Subject: Small ducted camera drone, 10,000 a year

Hello,

Our customers film weddings, sports halls and car interiors, flying through video goggles close to people. We want to sell them a ducted FPV quadcopter as a ready-built kit. We expect to sell 10,000 a year.

It must take off under 250 g with its battery, since a heavier aircraft falls under stricter flying rules. It has to fit a case pocket of 180 x 180 x 80 mm. We stock 2.5-inch propellers with the common mount (1.5 mm bore, two M2 screws 5 mm apart), and our chargers are balance chargers for 14.8 V lithium packs. We need at least four minutes of hover and a static thrust of three times the weight.

We supply the video set. The transmitter is 32.5 x 30.5 x 14.5 mm with M1.6 threads on a 25.5 mm square. The camera is 20 mm wide with an M2 thread in each side. Pilots set the camera by hand anywhere from level to 30 degrees up, and it must stay there in flight. They must reach the transmitter's memory card and USB-C socket without opening anything; the cable's plug body is 12.35 x 6.5 mm. Batteries are changed between takes, without tools.

It will be handled roughly and will bump into things. Please allow for 30 N upward on the lens, 30 N down on any motor, 50 N on the battery upward or forward, and 50 N sideways on the guard, with the blades still turning free.

Our workshop must be able to get at the electronics with hand tools.

We aim at 120 euros ex works, with one battery and without the video set. How and where things are made is up to you.

Regards

---

## What 250 g and a 180 mm pocket leave

I set a mass budget of 245 g. Three times the weight is then about 7.2 N of thrust, or 1.8 N a rotor. The 2.5-inch propeller is given, so motor speed must supply the thrust.

The bay between the ducts sets the rotor spacing. At 80 mm, a rotor axis lies 56.6 mm from the centre. With a duct radius of 33.6 mm, 23.0 mm remains from the centre to each bore. At 70 mm only 15.9 mm would remain, and the transmitter's half width of 15.25 mm would leave no room for a wall and clearance.

## Where things go

| Question | Chosen | Alternative | Why it loses |
|---|---|---|---|
| Propeller | under the motor | above it | a 7 mm arm and its leads would cross the outflow |
| Control board, 40 mm | turned 45° | square to the aircraft | its corners, cut to 13 mm to clear the bores and holding the screws, would face the motors' leads; turned, edges 22 mm long do |
| Battery | on top, slides out aft | under the belly | it is 30 mm high and the belly is 8.5 mm off the ground; it would also cover the cooling slots |
| Motor carrier | carbon laminate, 2.5 mm | aluminium, 2 mm | it is cheaper, but nearly 7 g heavier, see below |
| Bay | guard and separate belly tub | one moulding | the bay would open only after the motor plate came off |

The laminate plate weighs (2.5 x 1.55)/(2 x 2.8) = 0.69 of an aluminium one of similar stiffness, 15.6 g instead of 22.5 g. That alone doesn't bring the wired aircraft under 250 g, and the price aim speaks for aluminium. But the weight is a limit and the price an aim, so the plate is laminate.

## Keeping the ring off the blades

The four ducts are one guard. Each ring is an upturned channel with 1 mm walls, 7 mm deep. The gap at the blade tips is 1.8 mm. I estimate that 50 N on a ring's side closes it by 1.1 mm, which leaves 0.7 mm.

PP-GF30 is chosen over PA6-GF30 because it is about a sixth lighter. The belly tub is unfilled PA6, as it carries three of the four feet and takes most of each landing.

## Arms

30 N on a motor acts about 35 mm from the arm's root. The section there is 7 x 2.5 mm, so the stress is 30 x 35/(7 x 2.5²/6) = 144 MPa if the arm works alone. The laminate's outer layers are woven at 45° to the aircraft, so that fibres run along all four arms; it then breaks at some 400 MPa. Struts 5.5 mm wide run from each motor to the nose or tail and share the load.

## Rotors

| Per rotor | Needed | Given |
|---|---|---|
| Torque, full throttle | about 22 mN·m at 38,000 rpm (estimate) | 23 mN·m at 10 A (9.55/4150 = 2.3 mN·m/A) |
| Torque, hover | about 6 mN·m (22 x 255/1000) | 12 mN·m rated |
| Thrust on the bearing | 2.5 N | the bell's boss bears on the lower inner ring |

The motor has a 14 mm stator, 4 mm high, wound for 4150 rpm/V, and drives the propeller directly. The 2 mm shaft runs in two 2 x 5 x 2.5 bearings. A shim and clip above the upper bearing keep the rotor from dropping out. Full throttle exceeds the rated torque, so it is for bursts only.

## A battery that comes off by thumb

Four 550 mAh cells in series give 14.8 V. Flanges on the pack run under eight hooks on a saddle, so 50 N upward is 6.3 N a hook. Foam pads press the pack up into the hooks and stop rattle. A sprung tongue rises behind the pack. Its barb leans 12°, so a pull draws it further in.

Forward load meets a stop on the camera cage, 12 mm wide and 1.2 mm thick. Even with the force at its top edge, 2.3 mm above its root, the stress is 50 x 2.3/(12 x 1.2²/6) = 40 MPa.

The peak current is about 41 A. Three blades a pole carry 13.7 A each, if they share evenly, against a rating of 15 A. That and the cells' limit of 41.3 A are too close for an estimate: the current must be measured before release, and capped in the motor controllers if it is higher.

The pack is charged off the aircraft, through an adapter lead that is to come in the box but isn't in the model yet. Its ten-way plug leaves out the three minus blades. The minus wires of the charger's output and of its balance port both go to the charge return, so the pack's module can still cut the charge on overcharge or heat. A shelf on the plug's housing reaches 8 mm under the pack, so the plug can't go in upside down. The other end follows the plugs that the buyer's chargers take.

## A camera that stays where it is put

The camera turns on two M2 screws in silicone dampers. Spacer tubes limit the dampers' squeeze, so friction doesn't depend on how hard the screws are tightened. A two-faced block behind the camera ends the travel at 0 and 35°. A soft hood stands 0.8 mm proud of the glass.

## Pieces and how they are made

At 10,000 a year moulds pay for themselves. The price aim asks for few moving mould parts, so the saddle's hooks and barb are formed through windows in its deck, without slides.

| Pieces | Material | Process | What it asks of the shape |
|---|---|---|---|
| Guard | PP-GF30 | injection moulding | draft of 0.7°, 3° where steel shuts on steel |
| Belly tub | PA6 | injection moulding | cored feet and beams |
| Camera cage | PA6-GF30 | injection moulding, slides | side holes on each cheek |
| Saddle, tail cover | PC-ABS | injection moulding | 1.2 mm walls |
| Pack base and cover | PC-ABS V0 | injection moulding, ultrasonic weld | 0.3 mm weld ridge |
| Propellers, two hands | PC | injection moulding | tips 1.15 mm thick |
| Lead covers, hood | TPU | injection moulding | lips that strip off the core |
| Dampers, grommets | silicone | rubber moulding | flanges that strip |
| Motor plate | carbon laminate | drilled, routed | inside corners of 1.6 mm radius |
| Motor bases, bells | aluminium 7075-T6 | turned, milled, anodised | round seats |
| Flux rings | mild steel | turned, blackened | plain ring |
| Shafts | stainless 420 | turned, hardened, ground | seat 0.02 mm oversize |
| Three boards | FR4 | etched, reflowed | |

Stators, magnets, bearings, cells, connectors, receiver, antenna, foam and screws are bought.

## Leads and cooling

Three leads from each motor run under its arm in a snap-on cover to the board's edge. Two 16 AWG leads bring the supply from the contact board behind the camera. The bay is open toward the nose, so the guard lifts off without unsoldering. The receiver and a USB-C service socket sit in the tail on one harness.

Cooling air passes through slots in three tub walls and the belly. The fourth wall has a 17 mm window for the transmitter's card and USB plug.

## Building and opening it

1. Build the motors, balance the rotors, and screw the motors under the plate.
2. Add the camera cage and saddle from above.
3. Hang the board and transmitter under the plate, solder the leads, and snap on the covers.
4. Screw on the guard, then the antenna and tail cover.
5. Close the belly tub with six screws. The same six open the bay for service.
6. Fit the propellers last, and slide on the pack.

## Check against the brief

| Target | Verdict |
|---|---|
| Under 250 g | **Missed.** Pack 75, motors and propellers 43, mouldings 54, plate 16, transmitter and antenna 30, camera 10, boards 11, hardware 10: about 249 g before wires, which add some 6 g with their plugs and solder (estimate), so 255 g. The mouldings and the pack's case must still lose more than 5 g, at some cost in stiffness. Which walls can be thinned with the blades still free has to be worked out, and the loads below are to be tested on the lighter parts. The cells can't shrink: 41 A from 0.55 Ah is already their rated 75 C |
| 180 x 180 x 80 mm | Met: 155 x 161 x 71 mm, with the camera fully up |
| Propeller mount, 14.8 V | Met for the mount, with a 1.5 mm spigot and two M2 threads 5 mm apart, and for the voltage, 4 x 3.7 V. Charging stays open until the adapter lead's plug housing is drawn |
| Four minutes' hover | To be tested; 0.55 Ah at about 6 A is 5.5 min to empty, 4.4 min to 80 % |
| Thrust three times weight | To be tested; estimate 1,000 g, or 3.9 times |
| Camera 0 to 30° | Met for range, 0 to 35°; holding in flight to be tested |
| Card and USB from outside | Met for the USB plug, as the window is 17 x 8 mm; the card's slot lies nearly 7 mm inside the window, so reaching it by finger is to be tested |
| Battery without tools | Met: a thumb can press the latch's tip down 3.1 mm, which lowers the barb about 1.6 mm, and 1.2 mm frees the pack |
| 30 N on a motor | To be tested; the arm sees 144 MPa if it works alone |
| 30 N on the lens | To be tested; it turns the camera to its upper stop |
| 50 N on the battery | To be tested; the stop sees 40 MPa at most, and each hook 6.3 N if they share evenly |
| 50 N on the guard | To be tested; 0.7 mm of gap should remain, less the guard's warp and tolerances, which have yet to be worked out |
| Electronics with hand tools | Met for the bay, which six screws open; replacing a motor or the control board needs soldering. The pack is welded shut, so the buyer must say whether replacing it whole will do |
| 120 euros | Not costed; prices for pieces and moulds are needed before release. The slide-free saddle serves it; the laminate plate adds to the cost |

These weak spots stay open:

- The flight current has no fuse or switch, so nothing can trip in the air. Only pulling the pack isolates it. Whether the pack should get a fuse that only a short circuit blows is a question for the buyer.
- The control board has no heat sink. At 41 A it loses about 8 W until the pack is empty after 48 s, which warms its 6 J/K by some 64 K. It shouldn't run long without airflow. Its temperature has to be measured at full throttle, and a heat sink added if its parts get too hot.
- The blade tips are thicker than aerodynamics would ask, which costs some power and weight. The thrust and hover tests decide whether they can stay.
- The ducts guard the blades from the side, but are open above and below. Fingers can reach the blades there, and the manual must warn of it. As people are close by, I need the buyer's answer on whether that is enough or grilles must be added, at some cost in weight and thrust.

To the buyer: the model that follows doesn't have the lighter mouldings and pack case yet, so please don't release it for production until it is under 250 g and the open points above are settled.

design.py (build123d, millimetres) builds the pieces and their assembly, and ends with product, the parts list, where each made piece names the folder of its shop programs. Its other words: bodies: what moves as one, the first standing still; joins: how the copies of a body hold; joints: a tree, each at 0 in the pose drawn; after: joints that move first; holds_by: the pair that keeps a setting, or hand, or load; stops: copies that meet at the end of a range; cables: drawn only; order: each copy with the way it comes from, and how far; show: about six seconds of the product at work; comes_out: pulls right out; limbs: a latch, tab or flap that bends as part of its piece; yearly: how many are made in a year; spec: the ratings, loads, sizes and flows of such a product; drives: what moves each axis; tools: tool points with their payload; balances: it walks, flies, swims or balances. Part 1 of 3:

FILE: design.py
"""Ducted 2.5-inch pusher quadcopter for first-person-view filming. The nose points to -y, the aircraft's left is +x."""

import functools
import math

from build123d import *


DRAFT = 0.7
SLOPE = math.tan(math.radians(DRAFT))
SHUT_OFF = math.tan(math.radians(3))
COVE, ROOT = 0.6, 0.3  # radii inside the mouldings: where two walls meet, and at the roots of ribs and bosses
FLOOR = (Align.CENTER, Align.CENTER, Align.MIN)

# Rotor axes
MOTOR_XY = 40
CORNERS = [(1, -1), (-1, -1), (-1, 1), (1, 1)]  # front left, front right, rear right, rear left
BLADE_ANGLES = [14, 105, 194, 285]
DIAGONAL = MOTOR_XY * math.sqrt(2)

# Guard
WALL, DECK = 1.0, 1.2
BORE_R, FLARE_R, FLARE_Z = 33.6, 35.3, 14.5
BELLY_Z, RING_Z, SEAM_Z, RING_TOP, PLATE_Z, WING_Z, CHEEK_Z = 8.5, 18, 22.5, 25, 34.5, 38, 41.5
OUTER, FACET, WEB_X, WEB_Y, END_Y = 77.5, 55.7, 63.6, 11.5, 72.5
RIM = [(14.5, END_Y), (20, OUTER), (FACET, OUTER), (OUTER, FACET), (OUTER, 25), (WEB_X, WEB_Y)]
RIM_R = 5
END_SWEEP = [(22, WING_Z), (47.5, RING_TOP)]
MID_SWEEP = [(30, WING_Z), (53.5, RING_TOP)]
SEAT_X, SEAT_Y, NOSE_SEAT, NOSE_SEAT_X, TAIL_SEAT_X = 28, 68, (19.5, 71.4), 12.9, 16
BAY_X, BAY_Y = 22.2, 31.5
SPLIT_X, SPLIT_Y, SEAM_GAP = 22, 44, 0.1
GRIP_W, GRIP_PITCH, GRIP_DEPTH = 4.4, 6.4, 0.3
NOSE = [
    (10, [(8, -70), (11, -66.5), (15, -61)]),
    (17, [(9.7, -73.7), (12, -72.4), (20, -67)]),
    (25, [(6.3, -80.8), (12.3, -72.8), (21, -67.2)]),
    (31, [(9.6, -80.9), (12.6, -73), (21.2, -67.4)]),
    (43, [(12, -81.1), (13.2, -73.2), (21.4, -67.6)]),
]
NOSE_ROOM = [
    (11.5, [(6.5, -63.5), (9, -65), (10, -63.8), (13, -61)]),
    (15.2, [(7.5, -70), (9.8, -68.5), (10.7, -64.2), (16, -62.5)]),
    (17.6, [(8.3, -72.6), (10.4, -71.2), (11.1, -64.5), (18, -62.8)]),
    (25.4, [(5.6, -79.6), (11.1, -72.2), (12.1, -65.3), (19, -63.6)]),
    (31, [(8.7, -79.8), (11.5, -72.4), (12.9, -65.9), (20, -64.2)]),
    (44, [(11.3, -80), (12.3, -72.6), (14.5, -67.2), (21, -65.5)]),
]
MOUTH = [(4.6, 25.3), (6, 26.3), (9, 31), (11.3, 44)]
FRONT_FOOT = [(0, [(1.9, -59.4), (4.2, -56.5), (3.8, -55)]), (10.2, [(2.5, -61.6), (7, -57.6), (5.5, -41.6)])]
FRONT_FOOT_ROOM = [(2, [(1.3, -58.5), (3.3, -56.1), (3, -54.3)]), (11.6, [(2, -60.6), (6, -57.2), (4.5, -41.6)])]
KEEL_PANEL_W, KEEL_SLOT, KEEL_SLOT_Y, CHIN_PANEL, DUCT_SEAM = 8.6, (8, 2.2), -69.2, (-67.8, -62.8), (0.4, 0.2)

# Belly tub
TUB = [(BELLY_Z, [(25, 52), (14, 63.5), (10, 69)]), (RING_Z, [(31, 52), (18, 67), (14.5, END_Y - 0.1)])]
TUB_WALL, TAIL_RISE_Y, TAIL_RISE = 1.2, 51.5, 10  # the belly rises toward the tail by that many degrees
BEAM_Z, BEAM_W, BEAM_END, BEAM_LEDGE = 11.8, (6.4, 8.4), 52, (16.6, 10)
SIDE_FOOT = [(0, [(51.7, 4.9), (55.1, 5.3)]), (1.6, [(51.6, 6.2), (55.3, 6.9)]), (RING_Z, [(50.3, 7), (56.8, 9.4)])]
SIDE_FOOT_ROOM = [(1.6, [(52.7, 4.8), (54.2, 5.3)]), (RING_Z + 3, [(51.2, 5.9), (56, 8.4)])]
TAIL_FOOT = [(0, 2.6, (51.5, 56.5)), (10.5, 4.2, (44.3, 60.7))]
WEB_T, SIDE_SCREW_X = 1.2, 60
WEB_GAP = 0.6  # from a web's edge to the guard's wall; the stub of the mould's gate stands in it
VENTS, VENT_PITCH, VENT_W, VENT_FROM, VENT_TOP = 5, 3.7, 2, 17, 13.7
WINDOW_W, WINDOW_FROM, WINDOW_TOP = 17, 16, 16.5  # passes a USB Type-C plug's body, 12.35 x 6.5, up to the video unit's face
BELLY_SLOT, BLEND = (9.8, 12.4, 16), 0.6
PANEL_DEPTH, CENTRE_PANEL, MEDALLION_D, TIP_LINE = 0.3, 15, 9, (23, 0.5, 17)

# Stack
STACK = 25.5
STACK_R = STACK / math.sqrt(2)
STACK_XY = [(0, -STACK_R), (STACK_R, 0), (0, STACK_R), (-STACK_R, 0)]
VIDEO, VIDEO_Z = (32.5, 30.5, 14.5), 10
BOARD, BOARD_TIP, BOARD_T, BOARD_Z, BOARD_HOLE = 40, 21.8, 1.6, 28.5, 3.5
PHASE_PITCH, PHASE_PAD_R, PHASE_HOLE, POWER_PAD, CAPACITOR_PAD = 3.4, 18.4, 1.6, (5.4, 18.9), (2.6, 20.4)
VIDEO_SOCKET, TAIL_SOCKET = (3.7, 4.9), (3.7, -3.9)  # mouths of the JST SH sockets under the board, in its own axes; both face +x, with a plug's length free before them
GROMMET_D, LEAD_HOLE = 4.6, 2.7
STACK_SPACER = (1.7, 2.4)  # bore and outside of the tube in each grommet, on which the stack screws tighten

# Motor plate and what stands on it
PLATE_T, ARM_W, PAD_D, STRUT_W, SPINE_X, PLATE_END, PLATE_R = 2.5, 7, 16.4, 5.5, 15, 64, 1.6
PLATE_TOP = PLATE_Z + PLATE_T
M2_CLEAR, INSERT_D, BOSS_D, ACCESS_D = 2.2, 3, 5.4, 4.4
NOSE_SCREW, WAIST_SCREW, TAIL_SCREW = (16.4, -68.4), (25.2, 0), (9, 60)
SHELL_SCREW = (12.3, 37.5)
GUARD_SCREWS = [(s * x, y) for x, y in (NOSE_SCREW, WAIST_SCREW, TAIL_SCREW) for s in (1, -1)]
PRONG = (NOSE_SEAT[0] - 0.4, 0.4 - NOSE_SEAT[1])  # outer corner of the plate's prongs and the cage's ears
LEAD_SLOT, LEAD_SLOT_Y, COLLAR_T = (8.4, 3.2), -50.2, 0.9
HUB_WINDOW_D = 30
PLATE_WINDOWS = [  # their +x halves
    [(3.5, -42), (9.7, -37.5), (11, -32), (11, -21.5)],
    [(11, 21.5), (11, 32), (9.7, 37.5), (11, 43), (11, 54)],
]
LEAD_NOTCH = (7, 2.6)
STRUT = ((40, 43), (15, 62))
COVER_SPAN, COVER_LIP, COVER_T, COVER_ROOM, COVER_RIB = (10, 29), 19, 0.8, (5.4, 1.5), (1, 0.3)
TAIL_COVER_Y, TAIL_FLANGE_Y = (62.6, 65.3, END_Y - 0.3), 57  # the hood's front, step off the plate and rear; a low flange leaves room for a thumb
EAR_T = 1.6
SHELL_TOP, SHELL_T = 41, 1.2
SADDLE_X, SADDLE_Y = 21.7, (-31, 45)
HOOK_Y, HOOK_L, HOOK_REACH, HOOK_RAMP, TRACK_PLAY = (-24, -4, 17, 38.5), 8, 1.1, (4.5, 1.5), 0.15
FOAM, FOAM_X, FOAM_Y, FOAM_SEAT = (7, 6, 1.5), 13.5, (-24, 28), SHELL_TOP - 0.8  # pads that press the pack up into its hooks
TONGUES, TONGUE_L = (2.7, 3.9), 1.4  # the cage's ribs run on into a notch of the saddle and line the two up
LATCH_W, LATCH_ROOT, LATCH_END, LATCH_BARB = 14, 25, 56, (6, 1.5)
LATCH_T, LATCH_TIP_T, LATCH_PLAY, LATCH_SWING = 1.6, 0.9, 0.4, 5.7  # its tip lands on the motor plate after that many degrees
CATCH_LIP, CATCH_SLOPE = 0.4, math.tan(math.radians(12))  # the barb leans over a lip on the pack, so that a pull draws it in
ANTENNA, ANTENNA_Y = (5, 27), 67.3

# Tail electronics
SERVICE, SERVICE_Y, SERVICE_Z, SERVICE_T = (22, 14), 64.2, 19, 1.0
SERVICE_SCREW, SERVICE_BOSS_D, SERVICE_CORNER = (8.3, 64.5), 4.7, 3
TAIL_HARNESS = ["GND", "+5V", "RC_IN", "RC_OUT", "USB_DM", "USB_DP"]
RECEIVER, RECEIVER_Y = (10, 10, 5.5), 56.8
CAPACITOR, CAPACITOR_Y, CAPACITOR_Z = (8, 11.5), -26.5, 32.3

# Camera; its own origin is the pivot and it looks along -y
PIVOT = (0, -62.4, 41.4)
TILT, TILT_RANGE = 25, (0, 35)
CAMERA_W, CAMERA_H, CAMERA_BACK, CAMERA_FRONT, LENS_DROP, LENS_D, LENS_REACH = 20, 19.5, 6.7, 5.3, 3.5, 16.4, 14
HOOD_D, LENS_RINGS = 20.4, (0.3, 0.5, 0.75)  # the rings lie behind the glass and are drawn on it
CHEEK_X, CHEEK_T, TIE = 11, 1.6, (-59.5, 52)
DAMPER_D, DAMPER_NECK, DAMPER_SQUEEZE, PIVOT_SPACER = 6.4, 4.4, 0.2, (2.1, 3)
CONTACT, CONTACT_Y, CONTACT_T, PLUG_Z = (24, -8.5, 4.7), -48.9, 1.6, 49.8  # the board's width, and its edges from the plug's axis
CONTACT_SCREW_X, CONTACT_DROP, LEAD_PITCH = 9, 5.5, 5  # its screws and leads lie in a row under the plug
WAY_PITCH, PLUG_WAYS, SOCKET_WAYS, PLUG_HOLE = 2.5, 6, 10, 1.5  # blade battery connector, 2.5 pitch
PLUG, PLUG_BLADE = (16, 5.2, 1.8), (0.6, 3, 7)
SOCKET, SOCKET_SLOT, SOCKET_EAR = (26, 5.2, 9), (1.3, 4.2, 7.5), (1.8, 3.8, 5.3)  # an ear's reach, and its faces from the socket's front

# Pack
PACK_X, PACK_Y, PACK_Z, PACK_TOP, CROWN_Z, PACK_WALL = 19, 45, SHELL_TOP + 0.3, 58.5, 71, 1.2
PACK_HIP, PACK_BROW = 52.5, 63.3
PACK_NOSE = {PACK_HIP: [(16, -45), (19, -42)], PACK_TOP: [(13.4, -43), (19, -31)], PACK_BROW: [(13.2, -39.8), (19, -21)], CROWN_Z: [(12, -14), (19, -4)]}
CROWN_END = (15, 13)
FLANGE, FLANGE_T, PACK_SKIN = 1.2, 1.0, 1.0  # the cover is thinner away from its grooved flanks
PACK_LEAD_IN, WELD_RIDGE = (1.1, 0.6), (0.7, 0.3)
TRACK_X, HOOK_Z = PACK_X + FLANGE + TRACK_PLAY, PACK_Z + FLANGE_T
COVER_Z = HOOK_Z + WELD_RIDGE[1]  # the cover is drawn standing on the weld ridge; it sinks that far as the ridge melts
CELL, CELL_Y, CELL_ROOM = (17, 58, 6.5), 10.5, 0.6  # the room at each end is for the cells' scatter
TAB_X, TAB_REACH = 3.5, 3.5  # a cell's tabs from its middle, and how far they stand out once folded
RIB_PITCH, FRONT_RIBS, REAR_RIBS = 1.7, (-30.4, 3), (23, 10)

# Motor, 1404; its pieces are drawn at their height in the aircraft
BELL_D, RING_BORE, RING_SPAN, BELL_RIM = 17.6, 16.1, (25.3, 31.2), 24.9
BELL_FACE, BELL_BACK, BELL_HUB_D, BELL_BOSS_D = 23, 25.6, 9.2, 2.7
BELL_WINDOWS, WINDOW_R = ((60, 68), (0, 32)), (4.9, 7.3)
MAGNET, MAGNET_PLAY = (4.6, 3.2, 0.8), 0.1  # length, width, thickness; the air gap comes to 0.23
MAGNET_Z, COMB_R, COMB_TOP, SPIGOT_PLAY = RING_SPAN[1] - MAGNET[0], 7.4, 27.6, 0.02  # a comb on the bell pilots the ring and spaces the magnets
BEARING = (2, 5, 2.5)  # MR52ZZ
TUBE_D, TUBE_Z, SHOULDER_D, FLANGE_Z, BASE_D, BASE_CORE_D, LUG_W = 6.4, 26.7, 6.9, 32, 16.4, 12.8, 4
MOTOR_PCD, LEAD_FLAT = 9, 5.3
GLUE_GAP, PRESS, BEARING_SEAT = 0.04, 0.02, BEARING[1] + 0.02
MOTOR_HOLES = [(MOTOR_PCD / 2 * math.cos(a), MOTOR_PCD / 2 * math.sin(a)) for a in map(math.radians, range(45, 360, 90))]
STATOR_D, STATOR_Z, STATOR_H, TEETH, POLES = 14, 26.9, 4, 9, 12
SHAFT_D, SHAFT_Z, SPIGOT_D, SHIM_T, GROOVE = 2, (19.6, 36), 1.5, 0.2, (1.5, 0.5)  # groove for DIN 6799 1.5

# Propeller, 2.5 x 2.5 inch
PROP_R, HUB_D, HUB_Z, PROP_BORE, PROP_SCREWS = 31.75, 9.6, 19, 1.55, 5
CAMBER, TRAILING_T = 0.03, 0.25
BLADE_T, BLADE_BEVEL = 1.15, 1.0  # the outer blade keeps the least wall that the mould fills in PC, up to the bevel of its trailing edge
BLADE = [  # radius, trailing edge (y, z), leading edge (y, z), upright thickness, which flares into the hub
    (3, (-3.4, 19.4), (3.3, 22.2), 2.9),
    (7, (-4.6, 18.9), (4.5, 23.1), 2.3),
    (12, (-5.7, 18.5), (5.5, 24), 1.65),
    (17, (-6, 18.4), (5.9, 24.2), 1.35),
    (24, (-5.2, 18.7), (5.2, 23.2), 1.2),
    (32.5, (-3.8, 19), (4.3, 21.8), BLADE_T),
]


def mirrored(half):
    """A closed outline from its +x half."""
    return [*half, *[(-x, y) for x, y in reversed(half) if x]]


def outline(points):
    """The corners in anticlockwise order."""
    turn = sum(a[0] * b[1] - b[0] * a[1] for a, b in zip(points, [*points[1:], points[0]]))
    return points if turn > 0 else points[::-1]


def faceted(levels, plane=Plane.XY):
    """A ruled loft through (height, corners) sections."""
    with BuildPart() as part:
        for height, corners in levels:
            with BuildSketch(plane.offset(height)):
                Polygon(*outline(corners), align=None)
        loft(ruled=True)
    return part.part


def blended(solid):
    """The solid with the edges of its sole and its flanks rounded."""
    top = solid.bounding_box().max.Z
    with BuildPart() as part:
        add(solid)
        fillet(part.edges().filter_by(lambda e: e.center().Z < 0.01 or abs((e % 0.5).Z) > 0.3 and e.center().Z < top), BLEND)
    return part.part


def creases(solid, way):
    """The sharp edges of a solid: its inside corners (way -1) or its outside ones (way 1)."""
    sides = {}
    for face in solid.faces():
        for edge in face.edges().filter_by(lambda e: e.length > 0.01):
            sides.setdefault(edge, []).append(face.normal_at(edge @ 0.5))
    return ShapeList(edge for edge, (first, *others) in sides.items() if others and way * first.cross(others[0]).dot(edge % 0.5) > 0.3)


def oblong(x0, x1, y0, y1, grow=0):
    return [(x0 - grow, y0 - grow), (x1 + grow, y0 - grow), (x1 + grow, y1 + grow), (x0 - grow, y1 + grow)]


def block(x0, x1, y0, y1, z0, z1, slope=SLOPE):
    """A drafted block of that size at z0, which narrows toward z1."""
    return faceted([(z0, oblong(x0, x1, y0, y1)), (z1, oblong(x0, x1, y0, y1, -slope * abs(z1 - z0)))])


def post(x, y, d, z0, z1, slope=SLOPE):
    """A drafted boss of diameter d at z0, which narrows toward z1."""
    with BuildPart() as part:
        with Locations(Plane((x, y, z0), z_dir=(0, 0, z1 - z0))):
            Cone(d / 2, d / 2 - slope * abs(z1 - z0), abs(z1 - z0), align=FLOOR)
    return part.part


def boss(x, y, d, z0, z1):
    """A post that stands on a wall at z0, with a fillet at its root."""
    height, r = abs(z1 - z0), d / 2
    with BuildPart() as part:
        add(turned([(0, -0.2), (r + 2 * ROOT, -0.2), (r + 2 * ROOT, 0), (r, 0), (r - SLOPE * height, height), (0, height)]))
        fillet(creases(part.part, -1), ROOT)
    return Plane((x, y, z0), z_dir=(0, 0, z1 - z0)) * part.part


def pin(at, along, d, length):
    """A plain round hole or pin."""
    return Solid.make_cylinder(d / 2, length, Plane(at, z_dir=along))


def turned(profile):
    """A solid of revolution about z from its (radius, z) corners."""
    with BuildPart() as part:
        with BuildSketch(Plane.XZ):
            Polygon(*outline(profile), align=None)
        revolve(axis=Axis.Z)
    return part.part


def across(profile, x0, x1):
    """A (y, z) profile, extruded along x."""
    with BuildPart() as part:
        with BuildSketch(Plane.YZ.offset(x0)):
            Polygon(*outline(profile), align=None)
        extrude(amount=x1 - x0)
    return part.part


def both_sides(solid):
    return [solid, solid.mirror(Plane.YZ)]


def heading(sx, sy):
    """The direction from the middle of the aircraft to a motor."""
    return math.degrees(math.atan2(sy, sx))


def at_motors(solid):
    """Copies at the four rotor axes, with their +x pointing outward along the arm."""
    return [Pos(sx * MOTOR_XY, sy * MOTOR_XY) * Rot(Z=heading(sx, sy)) * solid for sx, sy in CORNERS]


# ---------------------------------------------------------------- guard and belly tub
@functools.cache
def ducts(wall=0.0):
    """The four bores, which flare at the belly; with wall, the far side of their walls."""
    r = lambda z: BORE_R + wall + (RING_Z - z) * SLOPE
    with BuildPart() as bore:
        with BuildSketch(Plane.XZ):
            with BuildLine():
                Polyline((FLARE_R + wall + 0.8, -1), (0, -1), (0, 50), (r(50), 50), (r(FLARE_Z), FLARE_Z))
                flare = TangentArc((r(FLARE_Z), FLARE_Z), (FLARE_R + wall, BELLY_Z - 0.5), tangent=(SLOPE, -1))
                Line(flare @ 1, (FLARE_R + wall + 0.8, -1))
            make_face()
        revolve(axis=Axis.Z)
    return at_motors(bore.part)


def rings(gap=0.0):
    """The duct walls as the guard's underside sees them."""
    return at_motors(post(0, 0, 2 * (BORE_R + WALL + gap + (45 - RING_Z) * SLOPE), 45, 5))


def rim(inset=0.0):
    """The guard's faceted outline, with rounded corners."""
    half = [(x, -y) for x, y in RIM] + RIM[::-1]
    with BuildSketch() as sketch:
        Polygon(*outline(mirrored(half)), align=None)
        fillet(sketch.vertices().filter_by(lambda v: abs(v.X) > RIM[0][0] + 1), RIM_R)
        if inset:
            offset(amount=-inset, kind=Kind.INTERSECTION)
    return sketch.sketch


def cheek_zone(drop):
    """Its flanks lean, and so does its back where it is the mould's parting."""
    front, rear = NOSE[-1][1][0][1] - 2, -END_Y - 0.8
    profile = [(front, 5), (front, 26.5 - drop), (-77.6 + drop, 34.5 - drop), (-76.8 + drop, CHEEK_Z - drop), (rear - drop, CHEEK_Z - drop), (rear + 0.3 + 2 * drop, 5)]
    return across(profile, -20, 20) & block(-14.2, 14.2, -100, -60, CHEEK_Z + 1, 0, -SHUT_OFF)


@functools.cache
def under_sweep(drop=0.0):
    """All that lies under the guard's swept top, lowered by drop. It stays high further out between the ducts; the steps lie in the bores, and lean."""
    def swept(sweep):
        with BuildPart(mode=Mode.PRIVATE) as prism:
            with BuildSketch(Plane.XZ) as section:
                Polygon(*outline(mirrored([*[(x, z - drop) for x, z in sweep], (130, RING_TOP - drop), (130, -30)])), align=None)
                fillet(section.vertices().filter_by(lambda v: abs(v.X) < 100), 12)
            extrude(amount=130, both=True)
        return prism.part

    with BuildPart() as part:
        add(swept(END_SWEEP))
        add(swept(MID_SWEEP) & block(-100, 100, -MOTOR_XY - 4, MOTOR_XY + 4, RING_Z, CHEEK_Z, SHUT_OFF))
    return part.part


def plate_seat(drop=0.0):
    """What the plate's seat takes out of the swept top; its walls are steep round the nose screws, where the wings run up to the cheeks."""
    def seat(g, steep):
        x, y = NOSE_SEAT
        nose = [(NOSE_SEAT_X + steep, -140), (NOSE_SEAT_X + steep, -y - steep), (x + steep, -y - steep), (x + steep, -SEAT_Y - g / 2)]
        return mirrored([*nose, (SEAT_X + g, -SEAT_Y - g / 2), (SEAT_X + g, SEAT_Y + g), (TAIL_SEAT_X + g, SEAT_Y + g), (TAIL_SEAT_X + g, 140)])

    return faceted([(PLATE_Z - drop, seat(drop / 2, drop)), (PLATE_Z + 6 - drop, seat(drop / 2 + 5, drop + 0.4))])


@functools.cache
def under_deck(drop=0.0):
    """All that lies under the guard's top with its seat and cheeks, lowered by drop."""
    with BuildPart() as part:
        add(under_sweep(drop))
        add(plate_seat(drop), mode=Mode.SUBTRACT)
        add(block(-13.2, 13.2, -140, -76.3, WING_Z + 1, 26 - drop, SHUT_OFF), mode=Mode.SUBTRACT)
        add(cheek_zone(drop))
    return part.part


def split_y(z):
    """The leaning plane on which the nose ends and the tub begins."""
    return SPLIT_Y - (z - BELLY_Z) * SHUT_OFF


def nose_zone(gap=0.0):
    """All that lies ahead of that plane."""
    return across([(-120, -5), (gap - split_y(-5), -5), (gap - split_y(60), 60), (-120, 60)], -40, 40)


def tub_zone(gap=0.0, front=0.0):
    """The middle of the tub, which rises into the duct walls up to the seam."""
    level = lambda z: (z, oblong(-SPLIT_X + gap - (SEAM_Z - z) * SHUT_OFF, SPLIT_X - gap + (SEAM_Z - z) * SHUT_OFF, gap - front - split_y(z), split_y(z) - gap))
    return faceted([level(-5), level(SEAM_Z)])


def nose_body(levels):
    return faceted([(z, mirrored([*half, (half[-1][0], -30)])) for z, half in levels])


def chin_panel():
    """A raised six-sided panel behind the keel's slot."""
    front, rear = CHIN_PANEL
    with BuildPart() as panel:
        add(across([(front, 12.1), (rear, 9.6), (rear, 10.6), (front, 13)], -KEEL_PANEL_W, KEEL_PANEL_W))
        add(faceted([(z, mirrored([(3.7 + g, front - 1), (3.7 + g, rear - 2), (2.2 + g, rear + g)])) for z, g in ((9, 0), (14, 0.1))]), mode=Mode.INTERSECT)
    return panel.part


@functools.cache
def guard_skin():
    """The guard as the mould's lower half and the deck shape it."""
    with BuildPart() as channel:
        extrude(Plane.XY.offset(RING_Z - 9) * rim(WALL - 9 * SLOPE), 35, taper=DRAFT)
        add(rings(), mode=Mode.SUBTRACT)
        add(under_sweep(DECK), mode=Mode.INTERSECT)
        fillet(creases(channel.part, 1).filter_by(lambda e: e.bounding_box().min.Z > RING_Z), WALL / 2)
        flank = lambda z, x, y: (z, mirrored([(x, -90), (x, y), (x + 8, y + 2), (x + 8, -split_y(z))]))
        add(faceted([flank(5, 10.7, -64.5), flank(45, 15.9, -68.5)]), mode=Mode.SUBTRACT)
        add(plate_seat(DECK), mode=Mode.SUBTRACT)
        fillet(creases(channel.part, 1).filter_by(lambda e: abs(e.center().Z - PLATE_Z + DECK) < 0.01 and e.center().Y > -MOTOR_XY), WALL / 2)
        add([boss(x, y, BOSS_D + 0.2, PLATE_Z - DECK, PLATE_Z - 5.2) for x, y in GUARD_SCREWS], mode=Mode.SUBTRACT)
        add(both_sides(post(SIDE_SCREW_X, 0, BOSS_D + 0.4, RING_TOP, RING_Z + WEB_T)), mode=Mode.SUBTRACT)
        for sx, sy in CORNERS:  # a rib behind the middle of each side and corner flat
            for angle in (heading(sx, 0), heading(sx, sy)):
                add(Pos(sx * MOTOR_XY, sy * MOTOR_XY) * Rot(Z=angle) * block(BORE_R + 0.5, 41, -0.45, 0.45, RING_TOP, RING_Z + 0.8), mode=Mode.SUBTRACT)
    with BuildPart() as nose:
        add(nose_body(NOSE))
        add(blended(faceted([(z, mirrored(half)) for z, half in FRONT_FOOT])))
        add(nose_zone(), mode=Mode.INTERSECT)
        add(across([(-80.6, 24.2), (-73.9, 16.5), (-72, 12.8), (-71, 12.8), (-73, 17.4), (-79.8, 24.6)], -KEEL_PANEL_W / 2, KEEL_PANEL_W / 2))
        chin = [(-72, 9), (-70.6, 13.9), (-62.5, 9.5), (-62.5, 9)]
        add(faceted([(x, [(y, z - 4.8 * (abs(x) > 5)) for y, z in chin]) for x in (-5.6, -4.2, 4.2, 5.6)], Plane.YZ), mode=Mode.SUBTRACT)
        add(chin_panel())
        add(under_deck(), mode=Mode.INTERSECT)
    with BuildPart() as skin:
        extrude(Plane.XY.offset(45) * rim(-(45 - RING_Z) * SLOPE), RING_Z - 45, taper=DRAFT)
        add(under_deck(), mode=Mode.INTERSECT)
        outside = skin.faces().filter_by(lambda f: abs(f.normal_at().Z) < 0.03 and f.bounding_box().min.Z < RING_Z + 0.01)
        fillet([e for f in outside for e in f.edges() if e.bounding_box().min.Z > RING_TOP - 0.01 and abs(e.center().X) > END_SWEEP[0][0]], WALL / 2)
        add(nose.part)
        add(ducts(), mode=Mode.SUBTRACT)
        add(channel.part, mode=Mode.SUBTRACT)
        add(tub_zone(), mode=Mode.SUBTRACT)
        flat = (OUTER + FACET) / math.sqrt(2) - DIAGONAL
        for s in (1, -1):
            y = s * GRIP_PITCH / 2
            groove = faceted([(z, oblong(flat - GRIP_DEPTH + (z - RING_Z) * SLOPE, flat + 2, y - GRIP_W / 2 + (z - RING_Z) * SLOPE, y + GRIP_W / 2 - (z - RING_Z) * SLOPE)) for z in (RING_Z - 1, RING_TOP + 1)])
            add(at_motors(groove), mode=Mode.SUBTRACT)
        (width, depth), y = DUCT_SEAM, -split_y(SEAM_Z)
        wall = MOTOR_XY - math.sqrt(BORE_R**2 - (y + MOTOR_XY) ** 2)
        seam = lambda z, g: (z, oblong(wall - depth + (z - RING_Z) * SLOPE, wall + 1, y - width + g, y + 0.1 - g))
        add(both_sides(faceted([seam(SEAM_Z - 0.3, 0), seam(PLATE_Z + 1, 0.1)])), mode=Mode.SUBTRACT)  # a seam line up each front duct
        add(both_sides(pin((SIDE_SCREW_X, 0, RING_Z), (0, 0, 1), INSERT_D, WEB_T + 4.7)), mode=Mode.SUBTRACT)
        add(block(-5, 5, END_Y - 3, END_Y + 3, RING_Z - 1, SERVICE_Z + 4.7), mode=Mode.SUBTRACT)  # for the USB-C socket
    return skin.part


@functools.cache
def guard_pockets():
    """What the mould's upper half sinks into the guard: the nose's room, the bay's mouth, lead ways and insert holes.
    The bay opens into the nose's room, so the guard comes off without a lead being unsoldered."""
    with BuildPart() as room:
        add(nose_body(NOSE_ROOM))
        add(ducts(1.5), mode=Mode.SUBTRACT)
        add(nose_zone(), mode=Mode.INTERSECT)
        fillet(creases(room.part, 1).filter_by(lambda e: e.center().Z < NOSE_ROOM[0][0] + 0.01 and e.center().Y < -SPLIT_Y), COVE)
        with BuildPart() as foot:
            add(faceted([(z, mirrored(half)) for z, half in FRONT_FOOT_ROOM]))
            fillet(creases(foot.part, 1).filter_by(lambda e: e.center().Z < NOSE_ROOM[0][0]), COVE)
            add(nose_zone(), mode=Mode.INTERSECT)
            add(ducts(1.5), mode=Mode.SUBTRACT)
        add(both_sides(post(7.4, -67, 2.6, 17, 11.3)))  # cores out the chin
        add(faceted([(-y, mirrored(MOUTH)) for y in (-100, -78.5)], Plane.XZ))
    with BuildPart() as bay:
        add(block(-BAY_X - 0.1, BAY_X + 0.1, -SPLIT_Y - 1, BAY_Y, PLATE_Z + 2, PLATE_Z - DECK - COVE))
        add(rings(0.1), mode=Mode.SUBTRACT)
        for sx, sy in CORNERS:
            add(Rot(Z=heading(sx, sy)) * block(19, 26, -LEAD_NOTCH[0] / 2, LEAD_NOTCH[0] / 2, PLATE_Z + 2, PLATE_Z - LEAD_NOTCH[1], SHUT_OFF))
    holes = [pin((x, y, PLATE_Z + 1), (0, 0, -1), INSERT_D, 6.2) for x, y in GUARD_SCREWS]
    coax = pin((0, ANTENNA_Y - 6, PLATE_Z + 1), (0, 0, -1), 4, 1 + DECK)
    return [room.part, bay.part, coax, *holes]


def keel_slot():
    return block(-KEEL_SLOT[0] / 2, KEEL_SLOT[0] / 2, KEEL_SLOT_Y - KEEL_SLOT[1] / 2, KEEL_SLOT_Y + KEEL_SLOT[1] / 2, 9, 16.5, SHUT_OFF)


def make_guard():
    with BuildPart() as guard:
        add(guard_skin())
        add(guard_pockets(), mode=Mode.SUBTRACT)
        add(keel_slot(), mode=Mode.SUBTRACT)
    return guard.part


def tail_floor(y, inset=0.0):
    """The height of the belly where it rises toward the tail."""
    return BELLY_Z + inset + (y - TAIL_RISE_Y) * math.tan(math.radians(TAIL_RISE))


def tub_body(inset=0.0, top=SEAM_Z):
    """The tub between the ducts; its ends slope up to the side beams and the tail."""
    (z0, low), (z1, high) = TUB
    level = lambda z: [(a + (c - a) * (z - z0) / (z1 - z0) - inset * 1.2, b + (d - b) * (z - z0) / (z1 - z0) - inset * 1.3) for (a, b), (c, d) in zip(low, high)]
    with BuildPart() as body:
        add(faceted([(z, mirrored([(level(z)[0][0], -52), *level(z)])) for z in (z0 + inset, top)]))
        add(across([(45, tail_floor(45, inset)), (80, tail_floor(80, inset)), (80, 0), (45, 0)], -40, 40), mode=Mode.SUBTRACT)
    return body.part


def side_foot(levels):
    return faceted([(z, [*[(x, -y) for x, y in half], *half[::-1]]) for z, half in levels])


def tail_foot(inset=0.0, top=0.0):
    (z0, w0, (a0, b0)), (z1, w1, (a1, b1)) = TAIL_FOOT
    return faceted([(z0 + 2 * inset, oblong(-w0 + inset * 0.7, w0 - inset * 0.7, a0, b0 - inset)), (z1 + top, oblong(-w1, w1, a1, b1, -inset))])


def side_beam(inset=0.0, top=RING_Z):
    level = lambda z, w: (z, oblong(22, BEAM_END + inset / 2, inset - w / 2, w / 2 - inset))
    return faceted([level(BEAM_Z + inset, BEAM_W[0]), level(top, BEAM_W[1])])


@functools.cache
def tub_skin():
    with BuildPart() as rise:
        add(tub_zone(SEAM_GAP))
        add(block(-70, 70, -split_y(RING_Z) + 1, 80, RING_Z, -5, 0))
    with BuildPart() as web:
        add(block(TUB[1][1][0][0] - 1.5, WEB_X - WALL - WEB_GAP, -WEB_Y - 1, WEB_Y + 1, RING_Z, RING_Z + WEB_T))
        add(rings(0.15), mode=Mode.SUBTRACT)
    with BuildPart() as skin:
        add(tub_body())
        add(rise.part, mode=Mode.INTERSECT)
        add(ducts(), mode=Mode.SUBTRACT)
        add(blended(tail_foot()))
        ledge = block(SPLIT_X, BEAM_END, -BEAM_LEDGE[1] / 2, BEAM_LEDGE[1] / 2, BEAM_LEDGE[0], RING_Z, -SHUT_OFF)
        for solid in (side_beam(), ledge, blended(side_foot(SIDE_FOOT)), web.part):
            add(both_sides(solid))
        add(both_sides(post(*SERVICE_SCREW, SERVICE_BOSS_D, RING_Z - 1, SERVICE_Z)))
        with BuildSketch(Plane.XY.offset(BELLY_Z)):  # shallow panels fore and aft, one in the middle round a medallion, and a line at each side
            for s in (1, -1):
                Polygon(*outline(mirrored([(4.2, s * 23), (6.2, s * 25), (4.2, s * 31), (3.3, s * 37), (1.8, s * 39.5)])), align=None)
                with Locations((s * TIP_LINE[0], 0)):
                    Rectangle(*TIP_LINE[1:])
            RectangleRounded(CENTRE_PANEL, CENTRE_PANEL, 1, rotation=45)
            Circle(MEDALLION_D / 2, mode=Mode.SUBTRACT)
        extrude(amount=PANEL_DEPTH, mode=Mode.SUBTRACT)
    return skin.part


@functools.cache
def tub_room():
    """The inside of the tub with its cored beams and feet, less the posts that stand in it."""
    with BuildPart() as room:
        add(tub_body(TUB_WALL, SEAM_Z + 1))
        add(ducts(TUB_WALL), mode=Mode.SUBTRACT)
        add(block(-SPLIT_X - 7.4, SPLIT_X + 7.4, -60, 80, SEAM_Z + 2, 0), mode=Mode.INTERSECT)
        add(tail_foot(TUB_WALL, 1.5))
        for solid in (side_beam(TUB_WALL, RING_Z + 3), side_foot(SIDE_FOOT_ROOM)):
            add(both_sides(solid))
        add([post(x, y, 4.2, BELLY_Z, VIDEO_Z) for x, y in STACK_XY], mode=Mode.SUBTRACT)
        add(both_sides(post(*SERVICE_SCREW, SERVICE_BOSS_D - 0.1, BELLY_Z, SERVICE_Z)), mode=Mode.SUBTRACT)
        add(both_sides(post(*SERVICE_SCREW, 1.85, SERVICE_Z + 1, SERVICE_Z - 6.6, SLOPE * 0.8)))
    return room.part


@functools.cache
def tub_vents():
    """Slots through floor and wall toward three of the ducts; a groove runs on up the wall from each."""
    cuts = []
    for k in range(VENTS):
        y = (k - (VENTS - 1) / 2) * VENT_PITCH
        wall = DIAGONAL - math.sqrt(BORE_R**2 - y**2)
        with BuildPart(mode=Mode.PRIVATE) as vent:
            add(block(VENT_FROM, 27, y - VENT_W / 2 - 0.1, y + VENT_W / 2 + 0.1, BELLY_Z - 1, VENT_TOP, 2 * SLOPE))
            add(block(wall - 0.6, 26, y - VENT_W / 2 + 0.1, y + VENT_W / 2 - 0.1, VENT_TOP - 2, SEAM_Z - 0.5))
        cuts += [Rot(Z=heading(sx, sy)) * vent.part for sx, sy in CORNERS[:3]]
    return cuts


@functools.cache
def tub_openings():
    """The video unit's window, belly slots and screw holes."""
    near, far, length = BELLY_SLOT
    slot = [(near, far - near - length / 2), (far, -length / 2), (far, length / 2), (near, length / 2 - far + near)]
    cuts = [Rot(Z=heading(sx, sy)) * faceted([(BELLY_Z - 1, slot), (BELLY_Z + TUB_WALL, slot)]) for sx, sy in CORNERS]
    cuts.append(Rot(Z=heading(*CORNERS[3])) * block(WINDOW_FROM - 0.1, 27, -WINDOW_W / 2, WINDOW_W / 2, BELLY_Z - 1, WINDOW_TOP, SHUT_OFF))
    cuts += [pin((x, y, BELLY_Z - 1), (0, 0, 1), 1.8, VIDEO_Z - BELLY_Z + 1) for x, y in STACK_XY]
    return cuts + both_sides(pin((SIDE_SCREW_X, 0, RING_Z - 1), (0, 0, 1), M2_CLEAR, 1 + WEB_T))


def make_belly_tub():
    with BuildPart() as tub:
        add(tub_skin())
        add(tub_room(), mode=Mode.SUBTRACT)
        add(tub_vents() + tub_openings(), mode=Mode.SUBTRACT)
    return tub.part


# ---------------------------------------------------------------- motor plate and shells
def motor_screw_places():
    return [(Pos(sx * MOTOR_XY, sy * MOTOR_XY) * Rot(Z=heading(sx, sy)) * Pos(x, y)).position for sx, sy in CORNERS for x, y in MOTOR_HOLES]


def plate_holes():
    """The drilled holes of the motor plate, by diameter."""
    shell = [(sx * SHELL_SCREW[0], sy * SHELL_SCREW[1]) for sx, sy in CORNERS]
    return {1.8: STACK_XY, M2_CLEAR: [*[(p.X, p.Y) for p in motor_screw_places()], *GUARD_SCREWS, *shell], 4.8: [(sx * MOTOR_XY, sy * MOTOR_XY) for sx, sy in CORNERS]}


@functools.cache
def plate_profile():
    """The motor plate's outline and windows; two prongs reach forward to the nose screws."""
    prong = [(10.8, -55.2), (10.8, -64.5), (NOSE_SCREW[0] - 2.4, PRONG[1]), PRONG, (PRONG[0], -60)]
    nose = [(0, -55.2), *prong, (8.4, -49), (7, -43.6), (SPINE_X, -40.3), (SPINE_X, -16)]
    tail = [(SPINE_X, 16), (SPINE_X, PLATE_END), (3, PLATE_END), (3, 58.5), (0, 58.5)]
    waist = [(20, -5), (SEAT_X - 0.2, -3), (SEAT_X - 0.2, 3), (20, 5)]
    with BuildSketch() as plate:
        Polygon(*outline(mirrored([*nose, (17, -10), *waist, (17, 10), *tail])), align=None)
        for sx, sy in CORNERS:
            with Locations((sx * MOTOR_XY, sy * MOTOR_XY)):
                Circle(PAD_D / 2)
            with Locations((sx * MOTOR_XY / 2, sy * MOTOR_XY / 2)):
                Rectangle(DIAGONAL, ARM_W, rotation=heading(sx, sy))
            a, b = (Vector(sx * x, sy * y) for x, y in STRUT)
            with Locations((a + b) / 2):
                SlotCenterToCenter((b - a).length, STRUT_W, rotation=heading((b - a).X, (b - a).Y))
        Polygon(*oblong(-OUTER, OUTER, PLATE_END, OUTER), align=None, mode=Mode.SUBTRACT)
        for half in PLATE_WINDOWS:
            Polygon(*outline(mirrored(half)), align=None, mode=Mode.SUBTRACT)
        fillet(sharp_corners(plate), PLATE_R)
        with Locations((0, LEAD_SLOT_Y)):
            RectangleRounded(*[v + 2 * (COLLAR_T + 0.2) for v in LEAD_SLOT], PLATE_R, mode=Mode.SUBTRACT)
        Circle(HUB_WINDOW_D / 2, mode=Mode.SUBTRACT)
    return plate.sketch


def sharp_corners(sketch):
    """The vertices of a sketch at which its outline changes direction."""
    ends = {}
    for edge in sketch.edges():
        for t in (0, 1):
            ends.setdefault(tuple(round(v, 3) + 0 for v in edge @ t), []).append(edge % t)
    sharp = [Vector(at) for at, ways in ends.items() if len(ways) == 2 and abs(ways[0].dot(ways[1])) < 0.999]
    return [v for v in sketch.vertices() if any((v.center() - p).length < 0.01 for p in sharp)]


def make_motor_plate():
    with BuildPart() as plate:
        with BuildSketch(Plane.XY.offset(PLATE_Z)):
            add(plate_profile())
            for d, places in plate_holes().items():
                with Locations(*places):
                    Circle(d / 2, mode=Mode.SUBTRACT)
        extrude(amount=PLATE_T)
    return plate.part


def make_lead_cover():
    """A soft channel under an arm; drawn about the rotor axis, the arm along -x."""
    (near, far), (room_w, room_h) = COVER_SPAN, COVER_ROOM
    inner, outer, low = ARM_W / 2 + 0.05, ARM_W / 2 + 0.05 + COVER_T, PLATE_Z - room_h - COVER_T
    rib = [(room_w / 2 - COVER_RIB[0], low), (room_w / 2 - COVER_RIB[0] + 0.2, low - COVER_RIB[1]), (room_w / 2 + 0.3, low - COVER_RIB[1])]
    channel = [*rib, (outer, PLATE_Z - COVER_T), (outer, PLATE_TOP - 0.2), (inner, PLATE_TOP - 0.2), (inner, PLATE_Z), (room_w / 2 + 0.2, PLATE_Z), (room_w / 2 - 0.2, PLATE_Z - room_h)]
    lip = [(outer, PLATE_TOP - 0.2), (outer, PLATE_TOP + 0.9), (inner, PLATE_TOP + 0.9), (inner - 0.5, PLATE_TOP + 0.3), (inner - 0.5, PLATE_TOP), (inner, PLATE_TOP), (inner, PLATE_TOP - 0.2)]
    with BuildPart() as cover:
        add(across(mirrored(channel), -far, -near))
        for s in (1, -1):
            add(across([(s * y, z) for y, z in lip], -COVER_LIP, -near - 1))
    return cover.part


def hook_ramp(y, lift=0.0):
    """A hook's underside as (y, z) from front to rear, where it opens to take the pack's flange."""
    (run, rise), end = HOOK_RAMP, y + HOOK_L / 2 + 0.4
    return [(y - HOOK_L / 2 - 0.4, HOOK_Z + lift), (end - run, HOOK_Z + lift), (end, HOOK_Z + rise + lift)]


def catch_face(z):
    """Where the barb's leaning face lies at that height."""
    return PACK_Y + CATCH_LIP + LATCH_PLAY - (z - PACK_Z) * CATCH_SLOPE


def saddle_windows():
    """The openings through which the mould forms what overhangs: each hook, the barb, and the notch for the cage's tongues. They lean where steel shuts on steel."""
    low, top, half_w = SHELL_TOP - SHELL_T - 1, SHELL_TOP + LATCH_BARB[1], LATCH_BARB[0] / 2 + 0.1
    windows = []
    for y in HOOK_Y:
        (front, _), _, (rear, _) = ramp = hook_ramp(y)
        level = lambda z, g: (z, oblong(TRACK_X - HOOK_REACH - 0.1 - g, TRACK_X + 0.04 - (z - low) * SLOPE, front + 0.3 - g, rear - 0.3 + g))
        blade = faceted([level(low, (HOOK_Z + 2 - low) * SHUT_OFF), level(HOOK_Z + 2, 0)])
        windows += both_sides(blade & across([(front, low), *ramp, (rear, low)], 0, 30))
    barb = [(PACK_Y - 1.1, low), (catch_face(SHELL_TOP) + 0.1, low), (catch_face(SHELL_TOP), SHELL_TOP), (catch_face(top), top), (PACK_Y - 0.9, top)]
    notch = block(-TONGUES[1], TONGUES[1], SADDLE_Y[0] - 0.1, SADDLE_Y[0] + 2, SHELL_TOP - SHELL_T, PLATE_TOP - 1, -SHUT_OFF)
    return [*windows, across(barb, -LATCH_W, LATCH_W) & block(-half_w, half_w, 0, LATCH_END, top, low, -SHUT_OFF), notch]


def foam_places():
    return [(s * FOAM_X, y) for y in FOAM_Y for s in (1, -1)]


def make_saddle():
    (front, rear), under = SADDLE_Y, SHELL_TOP - SHELL_T
    with BuildPart() as saddle:
        add(block(-SADDLE_X, SADDLE_X, front, rear, PLATE_TOP, HOOK_Z + SHELL_T))
        with BuildPart(mode=Mode.SUBTRACT):  # the pack's track, which opens out and down toward the rear
            add(faceted([(z, mirrored([(TRACK_X + g, front - 1), (TRACK_X + g, rear - 2), (TRACK_X + g + 0.5, rear + 1)])) for z, g in ((SHELL_TOP, 0), (SHELL_TOP + 4, 0.05))]))
            add(across([(rear - 1.5, SHELL_TOP), (rear + 1.5, SHELL_TOP), (rear + 1.5, SHELL_TOP - 1.4)], -TRACK_X, TRACK_X))
        for y in HOOK_Y:
            with BuildPart(mode=Mode.PRIVATE) as hook:
                inner, outer, end = TRACK_X - HOOK_REACH, SADDLE_X - 0.15, y + HOOK_L / 2
                add(faceted([(z, [(inner + g, y - HOOK_L / 2), (outer - g, y - HOOK_L / 2), (outer - g, end), (TRACK_X - 0.5 + g, end), (inner + g, end - 2)]) for z, g in ((HOOK_Z, 0), (HOOK_Z + 3, 0.04))]))
                add(across([(y - HOOK_L, HOOK_Z), *hook_ramp(y, SHELL_T), (y + HOOK_L, HOOK_Z)], 0, 30), mode=Mode.INTERSECT)
            add(both_sides(hook.part))
        add(block(SHELL_T - SADDLE_X, SADDLE_X - SHELL_T, front + SHELL_T, rear - SHELL_T, PLATE_TOP - 1, under), mode=Mode.SUBTRACT)
        fillet(creases(saddle.part, -1).filter_by(lambda e: e.center().Z < under + 0.01), COVE)
        add(both_sides(block(LATCH_W / 2 + 1, LATCH_W / 2 + 2.1, front + 1, rear - 1, under, PLATE_TOP)))
        fillet(creases(saddle.part, -1).filter_by(lambda e: e.center().Z < under + 0.01), ROOT)
        add(both_sides(boss(*SHELL_SCREW, BOSS_D, under, PLATE_TOP)))
        for x, y in foam_places():
            seat = (x - FOAM[0] / 2 - 0.1, x + FOAM[0] / 2 + 0.1, y - FOAM[1] / 2 - 0.1, y + FOAM[1] / 2 + 0.1)
            add(faceted([(under, oblong(*seat, 1.7)), (FOAM_SEAT - 1, oblong(*seat, 0.6))]))
            add(block(*seat, FOAM_SEAT, SHELL_TOP + 1, -SLOPE), mode=Mode.SUBTRACT)
        with BuildSketch(Plane.XY.offset(PLATE_TOP)):
            for s in (1, -1):
                Polygon(*outline([(s * x, y) for x, y in ((SADDLE_X - 0.5, -4.7), (SEAT_X - 0.2, -2.6), (SEAT_X - 0.2, 2.6), (SADDLE_X - 0.5, 4.7))]), align=None)
                with Locations((s * WAIST_SCREW[0], 0)):
                    Circle(M2_CLEAR / 2, mode=Mode.SUBTRACT)
        extrude(amount=EAR_T)
        fillet(creases(saddle.part, -1).filter_by(lambda e: abs(e.center().Z - PLATE_TOP - EAR_T) < 0.01 and abs(e.center().Y) < 1), COVE)
        add(block(-LATCH_W / 2 - 0.9, LATCH_W / 2 + 0.9, LATCH_ROOT, rear + 2, PLATE_TOP - 1, SHELL_TOP + 1), mode=Mode.SUBTRACT)
        catch, top, low = catch_face(SHELL_TOP), SHELL_TOP + LATCH_BARB[1], SHELL_TOP - LATCH_T
        tongue = [(LATCH_ROOT - 3, under), (LATCH_ROOT - 1, low), (catch + 3, low), (LATCH_END, SHELL_TOP - LATCH_TIP_T), (LATCH_END, SHELL_TOP - 0.3), (LATCH_END - 1, SHELL_TOP), (LATCH_ROOT - 3, SHELL_TOP)]
        add(across(tongue, -LATCH_W / 2, LATCH_W / 2))
        add(across([(catch, SHELL_TOP), (catch + 5, SHELL_TOP), (catch + 0.7, top), (catch_face(top), top)], -LATCH_BARB[0] / 2, LATCH_BARB[0] / 2))
        add(saddle_windows(), mode=Mode.SUBTRACT)
        fillet(saddle.edges().filter_by(lambda e: abs(e.center().Y - LATCH_ROOT) < 0.1 and abs(e.center().X) < LATCH_W / 2 + 1 and abs((e % 0.5).Z) > 0.9 and e.center().Z > under), 0.35)  # round ends to the slits
        add(both_sides(pin((*SHELL_SCREW, PLATE_TOP), (0, 0, 1), INSERT_D, SHELL_TOP - PLATE_TOP)), mode=Mode.SUBTRACT)
        with BuildSketch(Plane.XY.offset(under)):  # windows that save weight and let a key reach the stack screws
            for x0, x1, y0, y1 in ((-6.8, 6.8, -27, -3), (-6.8, 6.8, 3, 12), (10.3, 17.3, -18.5, -5), (10.3, 17.3, 5, 22.5)):
                with Locations(*{(s * (x0 + x1) / 2 + 0, (y0 + y1) / 2) for s in (1, -1)}):
                    RectangleRounded(x1 - x0, y1 - y0, 2)
            with Locations(*STACK_XY[1:]):
                Circle(ACCESS_D / 2)
        extrude(amount=SHELL_T, mode=Mode.SUBTRACT)
    return saddle.part


def cage_side_holes():
    return [((PIVOT[1], PIVOT[2]), DAMPER_NECK), (TIE, M2_CLEAR)]

def countersink():
    """For an ISO 10642 M2 head in the left cheek."""
    return Pos(CHEEK_X + CHEEK_T, *TIE) * Rot(Y=90) * turned([(0, -1.25), (1, -1.25), (2.55, 0.3), (0, 0.3)])


def make_camera_cage():
    wall_front, wall_back, wall_top = -53.2, LEAD_SLOT_Y - LEAD_SLOT[1] / 2, 53
    back, most = PIVOT[1] + CAMERA_BACK, math.radians(TILT_RANGE[1])
    knee = PIVOT[2] - CAMERA_BACK * math.tan(most / 2)
    stop = [(back, PLATE_TOP), (back, knee), (wall_front, knee + (wall_front - back) / math.tan(most)), (wall_front + 0.12, wall_top), (wall_back - 0.2, wall_top), (wall_back, PLATE_TOP)]
    cheek = [(-72.6, PLATE_TOP), (-72.4, 46.8), (-69.2, 49.6), (-67.8, 49.6), (-65, 48.6), (-62.8, 53), (-61.2, 54.4), (-58, 54.4), (-55.5, wall_top), (wall_back - 0.2, wall_top), (wall_back, PLATE_TOP)]
    lean, screw_z = (TIE[1] - PLATE_TOP) * SLOPE, PLUG_Z - CONTACT_DROP
    foot = lambda z, g: (z, mirrored([(12 - g, wall_back - 0.5), (12 - g, -48.6 - g), (7 - g, -45 - g / 2), (7 - g, -43.6 + g), (15.6 - g, -40.4 + g), (15.6 - g, SADDLE_Y[0] - 0.3 - g)]))
    with BuildPart() as side:
        add(across(cheek, CHEEK_X - 1, CHEEK_X + CHEEK_T + 1))
        add(block(CHEEK_X - lean, CHEEK_X + CHEEK_T + lean, -80, -40, PLATE_TOP, 60), mode=Mode.INTERSECT)
    with BuildPart() as fork:
        add(across(stop, -CHEEK_X - 0.5, CHEEK_X + 0.5))
        add(both_sides(side.part))
        fillet(creases(fork.part, -1).filter_by(lambda e: abs((e % 0.5).Z) > 0.7), CHEEK_T / 2)
    with BuildPart() as cage:
        add(faceted([foot(PLATE_TOP, 0), foot(SHELL_TOP, 0.06)]))
        fillet(creases(cage.part, -1), COVE)
        hollow = lambda z, g: (z, mirrored([(5.8 - g, -47.6 + g), (5.8 - g, -42.7 + g), (14.4 - g, -39.6 + g), (14.4 - g, SADDLE_Y[0] - 1.5 - g)]))
        with BuildPart(mode=Mode.SUBTRACT) as room:
            add(faceted([hollow(PLATE_TOP - 1, 0), hollow(SHELL_TOP - SHELL_T, 0.06)]))
            add(both_sides(block(*TONGUES, -48, SADDLE_Y[0] - 1, SHELL_TOP - SHELL_T, PLATE_TOP - 1)), mode=Mode.SUBTRACT)  # ribs through the neck
            fillet(creases(room.part, 1).filter_by(lambda e: e.center().Z > PLATE_TOP), COVE)
            add(both_sides(boss(SHELL_SCREW[0], -SHELL_SCREW[1], BOSS_D, SHELL_TOP - SHELL_T, PLATE_TOP)), mode=Mode.SUBTRACT)
        add(both_sides(block(*TONGUES, SADDLE_Y[0] - 1, SADDLE_Y[0] + TONGUE_L, PLATE_TOP, SHELL_TOP - SHELL_T - 0.3)))
        cradle = block(TONGUES[0] + 0.05, TONGUES[1] - 0.05, CAPACITOR_Y - CAPACITOR[1] + 0.5, SADDLE_Y[0] - 1, PLATE_TOP, CAPACITOR_Z + 2)
        add(both_sides(cradle - pin((0, CAPACITOR_Y, CAPACITOR_Z), (0, -1, 0), CAPACITOR[0] + GLUE_GAP, CAPACITOR[1])))  # the capacitor's cradle
        with BuildSketch(Plane.XY.offset(PLATE_TOP)):  # a collar lines the plate's slot for the pack's leads
            with Locations((0, LEAD_SLOT_Y)):
                RectangleRounded(*[v + 2 * COLLAR_T for v in LEAD_SLOT], PLATE_R - 0.2)
        extrude(amount=-PLATE_T)
        add(fork.part)
        with BuildSketch(Plane.XY.offset(PLATE_TOP)):  # ears for the nose screws
            for s in (1, -1):
                Polygon(*outline([(s * x, y) for x, y in ((CHEEK_X + 1, PRONG[1]), PRONG, (PRONG[0], NOSE_SCREW[1] + 2.4), (CHEEK_X + 1, PIVOT[1] - 2.6))]), align=None)  # they end ahead of the dampers
                with Locations((s * NOSE_SCREW[0], NOSE_SCREW[1])):
                    Circle(M2_CLEAR / 2, mode=Mode.SUBTRACT)
        extrude(amount=EAR_T)
        fillet(creases(cage.part, -1).filter_by(lambda e: abs(e.center().Z - PLATE_TOP - EAR_T) < 0.01 and e.center().Y < PIVOT[1]), ROOT)
        add(both_sides(block(CONTACT_SCREW_X - 2.9, CONTACT_SCREW_X + 2.9, wall_back - 0.6, CONTACT_Y + (screw_z - 40) * SLOPE, 40, screw_z + 2.8)))
        with BuildPart(mode=Mode.SUBTRACT) as pockets:
            add(both_sides(block(CONTACT_SCREW_X - 1.9, CONTACT_SCREW_X + 2, wall_back - 0.3, CONTACT_Y - 1.1, PLATE_TOP - 1, screw_z - 3)))
            fillet(creases(pockets.part, 1), COVE)
        add(block(-6, 6, -PACK_Y - 1.2, -PACK_Y, SHELL_TOP, HOOK_Z + 1, 0))  # the pack's stop
        fillet(creases(cage.part, -1).filter_by(lambda e: abs(e.center().Z - SHELL_TOP) < 0.01 and e.center().Y > -PACK_Y - 1.3), ROOT)
        for z in (SHELL_TOP + 1, PLATE_Z - 1):
            add(block(-LEAD_SLOT[0] / 2, LEAD_SLOT[0] / 2, wall_back + 0.08, wall_back + LEAD_SLOT[1], PLATE_TOP, z, -SLOPE), mode=Mode.SUBTRACT)
        add(both_sides(pin((SHELL_SCREW[0], -SHELL_SCREW[1], PLATE_TOP), (0, 0, 1), INSERT_D, SHELL_TOP - PLATE_TOP)), mode=Mode.SUBTRACT)
        add([pin((-20, *at), (1, 0, 0), d, 40) for at, d in cage_side_holes()], mode=Mode.SUBTRACT)
        add(both_sides(countersink()), mode=Mode.SUBTRACT)
        add(both_sides(pin((CONTACT_SCREW_X, CONTACT_Y + 1, screw_z), (0, -1, 0), INSERT_D, 7)), mode=Mode.SUBTRACT)
    return cage.part


def tail_cover_body(inset=0.0):
    (front, _, rear), top = TAIL_COVER_Y, SHELL_TOP - 0.2
    level = lambda z, g: (z, mirrored([(14.2 - g / 2, front + g), (15.2 - g, front + 1 + g / 2), (15.2 - g, rear - 1.5 - g / 2), (13.7 - g / 2, rear - g)]))
    if inset:
        return faceted([level(PLATE_Z - 1, inset), level(top - inset, inset + 0.1)])
    return faceted([level(PLATE_Z, 0), level(top - 0.6, 0.1), level(top, 0.6)])


def tail_cover_step():
    """Where the cover stands on the motor plate."""
    return block(-20, 20, TAIL_FLANGE_Y - 2, TAIL_COVER_Y[1], PLATE_Z - 1, PLATE_TOP)


def make_tail_cover():
    (front, _, rear), top = TAIL_COVER_Y, SHELL_TOP - 0.2
    with BuildPart() as cover:
        add(tail_cover_body())
        with BuildSketch(Plane.XY.offset(PLATE_TOP)):
            Polygon(*outline(mirrored([(TAIL_SCREW[0] + 2, TAIL_FLANGE_Y), (TAIL_SCREW[0] + 4.5, front + 0.5)])), align=None)
        extrude(amount=EAR_T)
        add(tail_cover_body(SHELL_T), mode=Mode.SUBTRACT)
        add(both_sides(block(3.6, 4.6, front + 1, rear - 1, top - SHELL_T, PLATE_Z + ANTENNA[0] / 2)))
        add(tail_cover_step(), mode=Mode.SUBTRACT)
        add(pin((-12, ANTENNA_Y, PLATE_Z + ANTENNA[0] / 2), (1, 0, 0), ANTENNA[0], 24), mode=Mode.SUBTRACT)
        add(both_sides(pin((*TAIL_SCREW, PLATE_Z), (0, 0, 1), M2_CLEAR, 6)), mode=Mode.SUBTRACT)
    return cover.part


def make_board_grommet():
    foot, r, bore = VIDEO_Z + VIDEO[2], GROMMET_D / 2, STACK_SPACER[1] / 2
    with BuildPart() as grommet:
        add(turned([(bore, foot), (r - 0.3, foot), (r, BOARD_Z - 1), (r, BOARD_Z), (BOARD_HOLE / 2, BOARD_Z), (BOARD_HOLE / 2, BOARD_Z + BOARD_T), (r, BOARD_Z + BOARD_T), (r, BOARD_Z + BOARD_T + 0.8), (r - 0.3, PLATE_Z), (bore, PLATE_Z)]))
    return grommet.part


# ---------------------------------------------------------------- camera
DAMPER_L = CHEEK_X + CHEEK_T + 1 - CAMERA_W / 2
HOOD_BACK, HOOD_RIM, HOOD_TIP = 7, 13.5, 15.4


def make_camera_damper():
    """Along z from the camera's side, as moulded: the camera squeezes its inner flange by a fifth, and that friction holds the tilt."""
    lean = (TIE[1] - PIVOT[2]) * SLOPE
    a, b = CHEEK_X - lean - CAMERA_W / 2, CHEEK_X + CHEEK_T + lean - CAMERA_W / 2
    with BuildPart() as damper:
        bore = PIVOT_SPACER[1] / 2
        add(turned([(bore, -DAMPER_SQUEEZE), (DAMPER_D / 2, -DAMPER_SQUEEZE), (DAMPER_D / 2, a), (DAMPER_NECK / 2, a), (DAMPER_NECK / 2, b), (DAMPER_D / 2 - 0.2, b), (DAMPER_D / 2 - 0.5, DAMPER_L), (bore, DAMPER_L)]))
    return damper.part
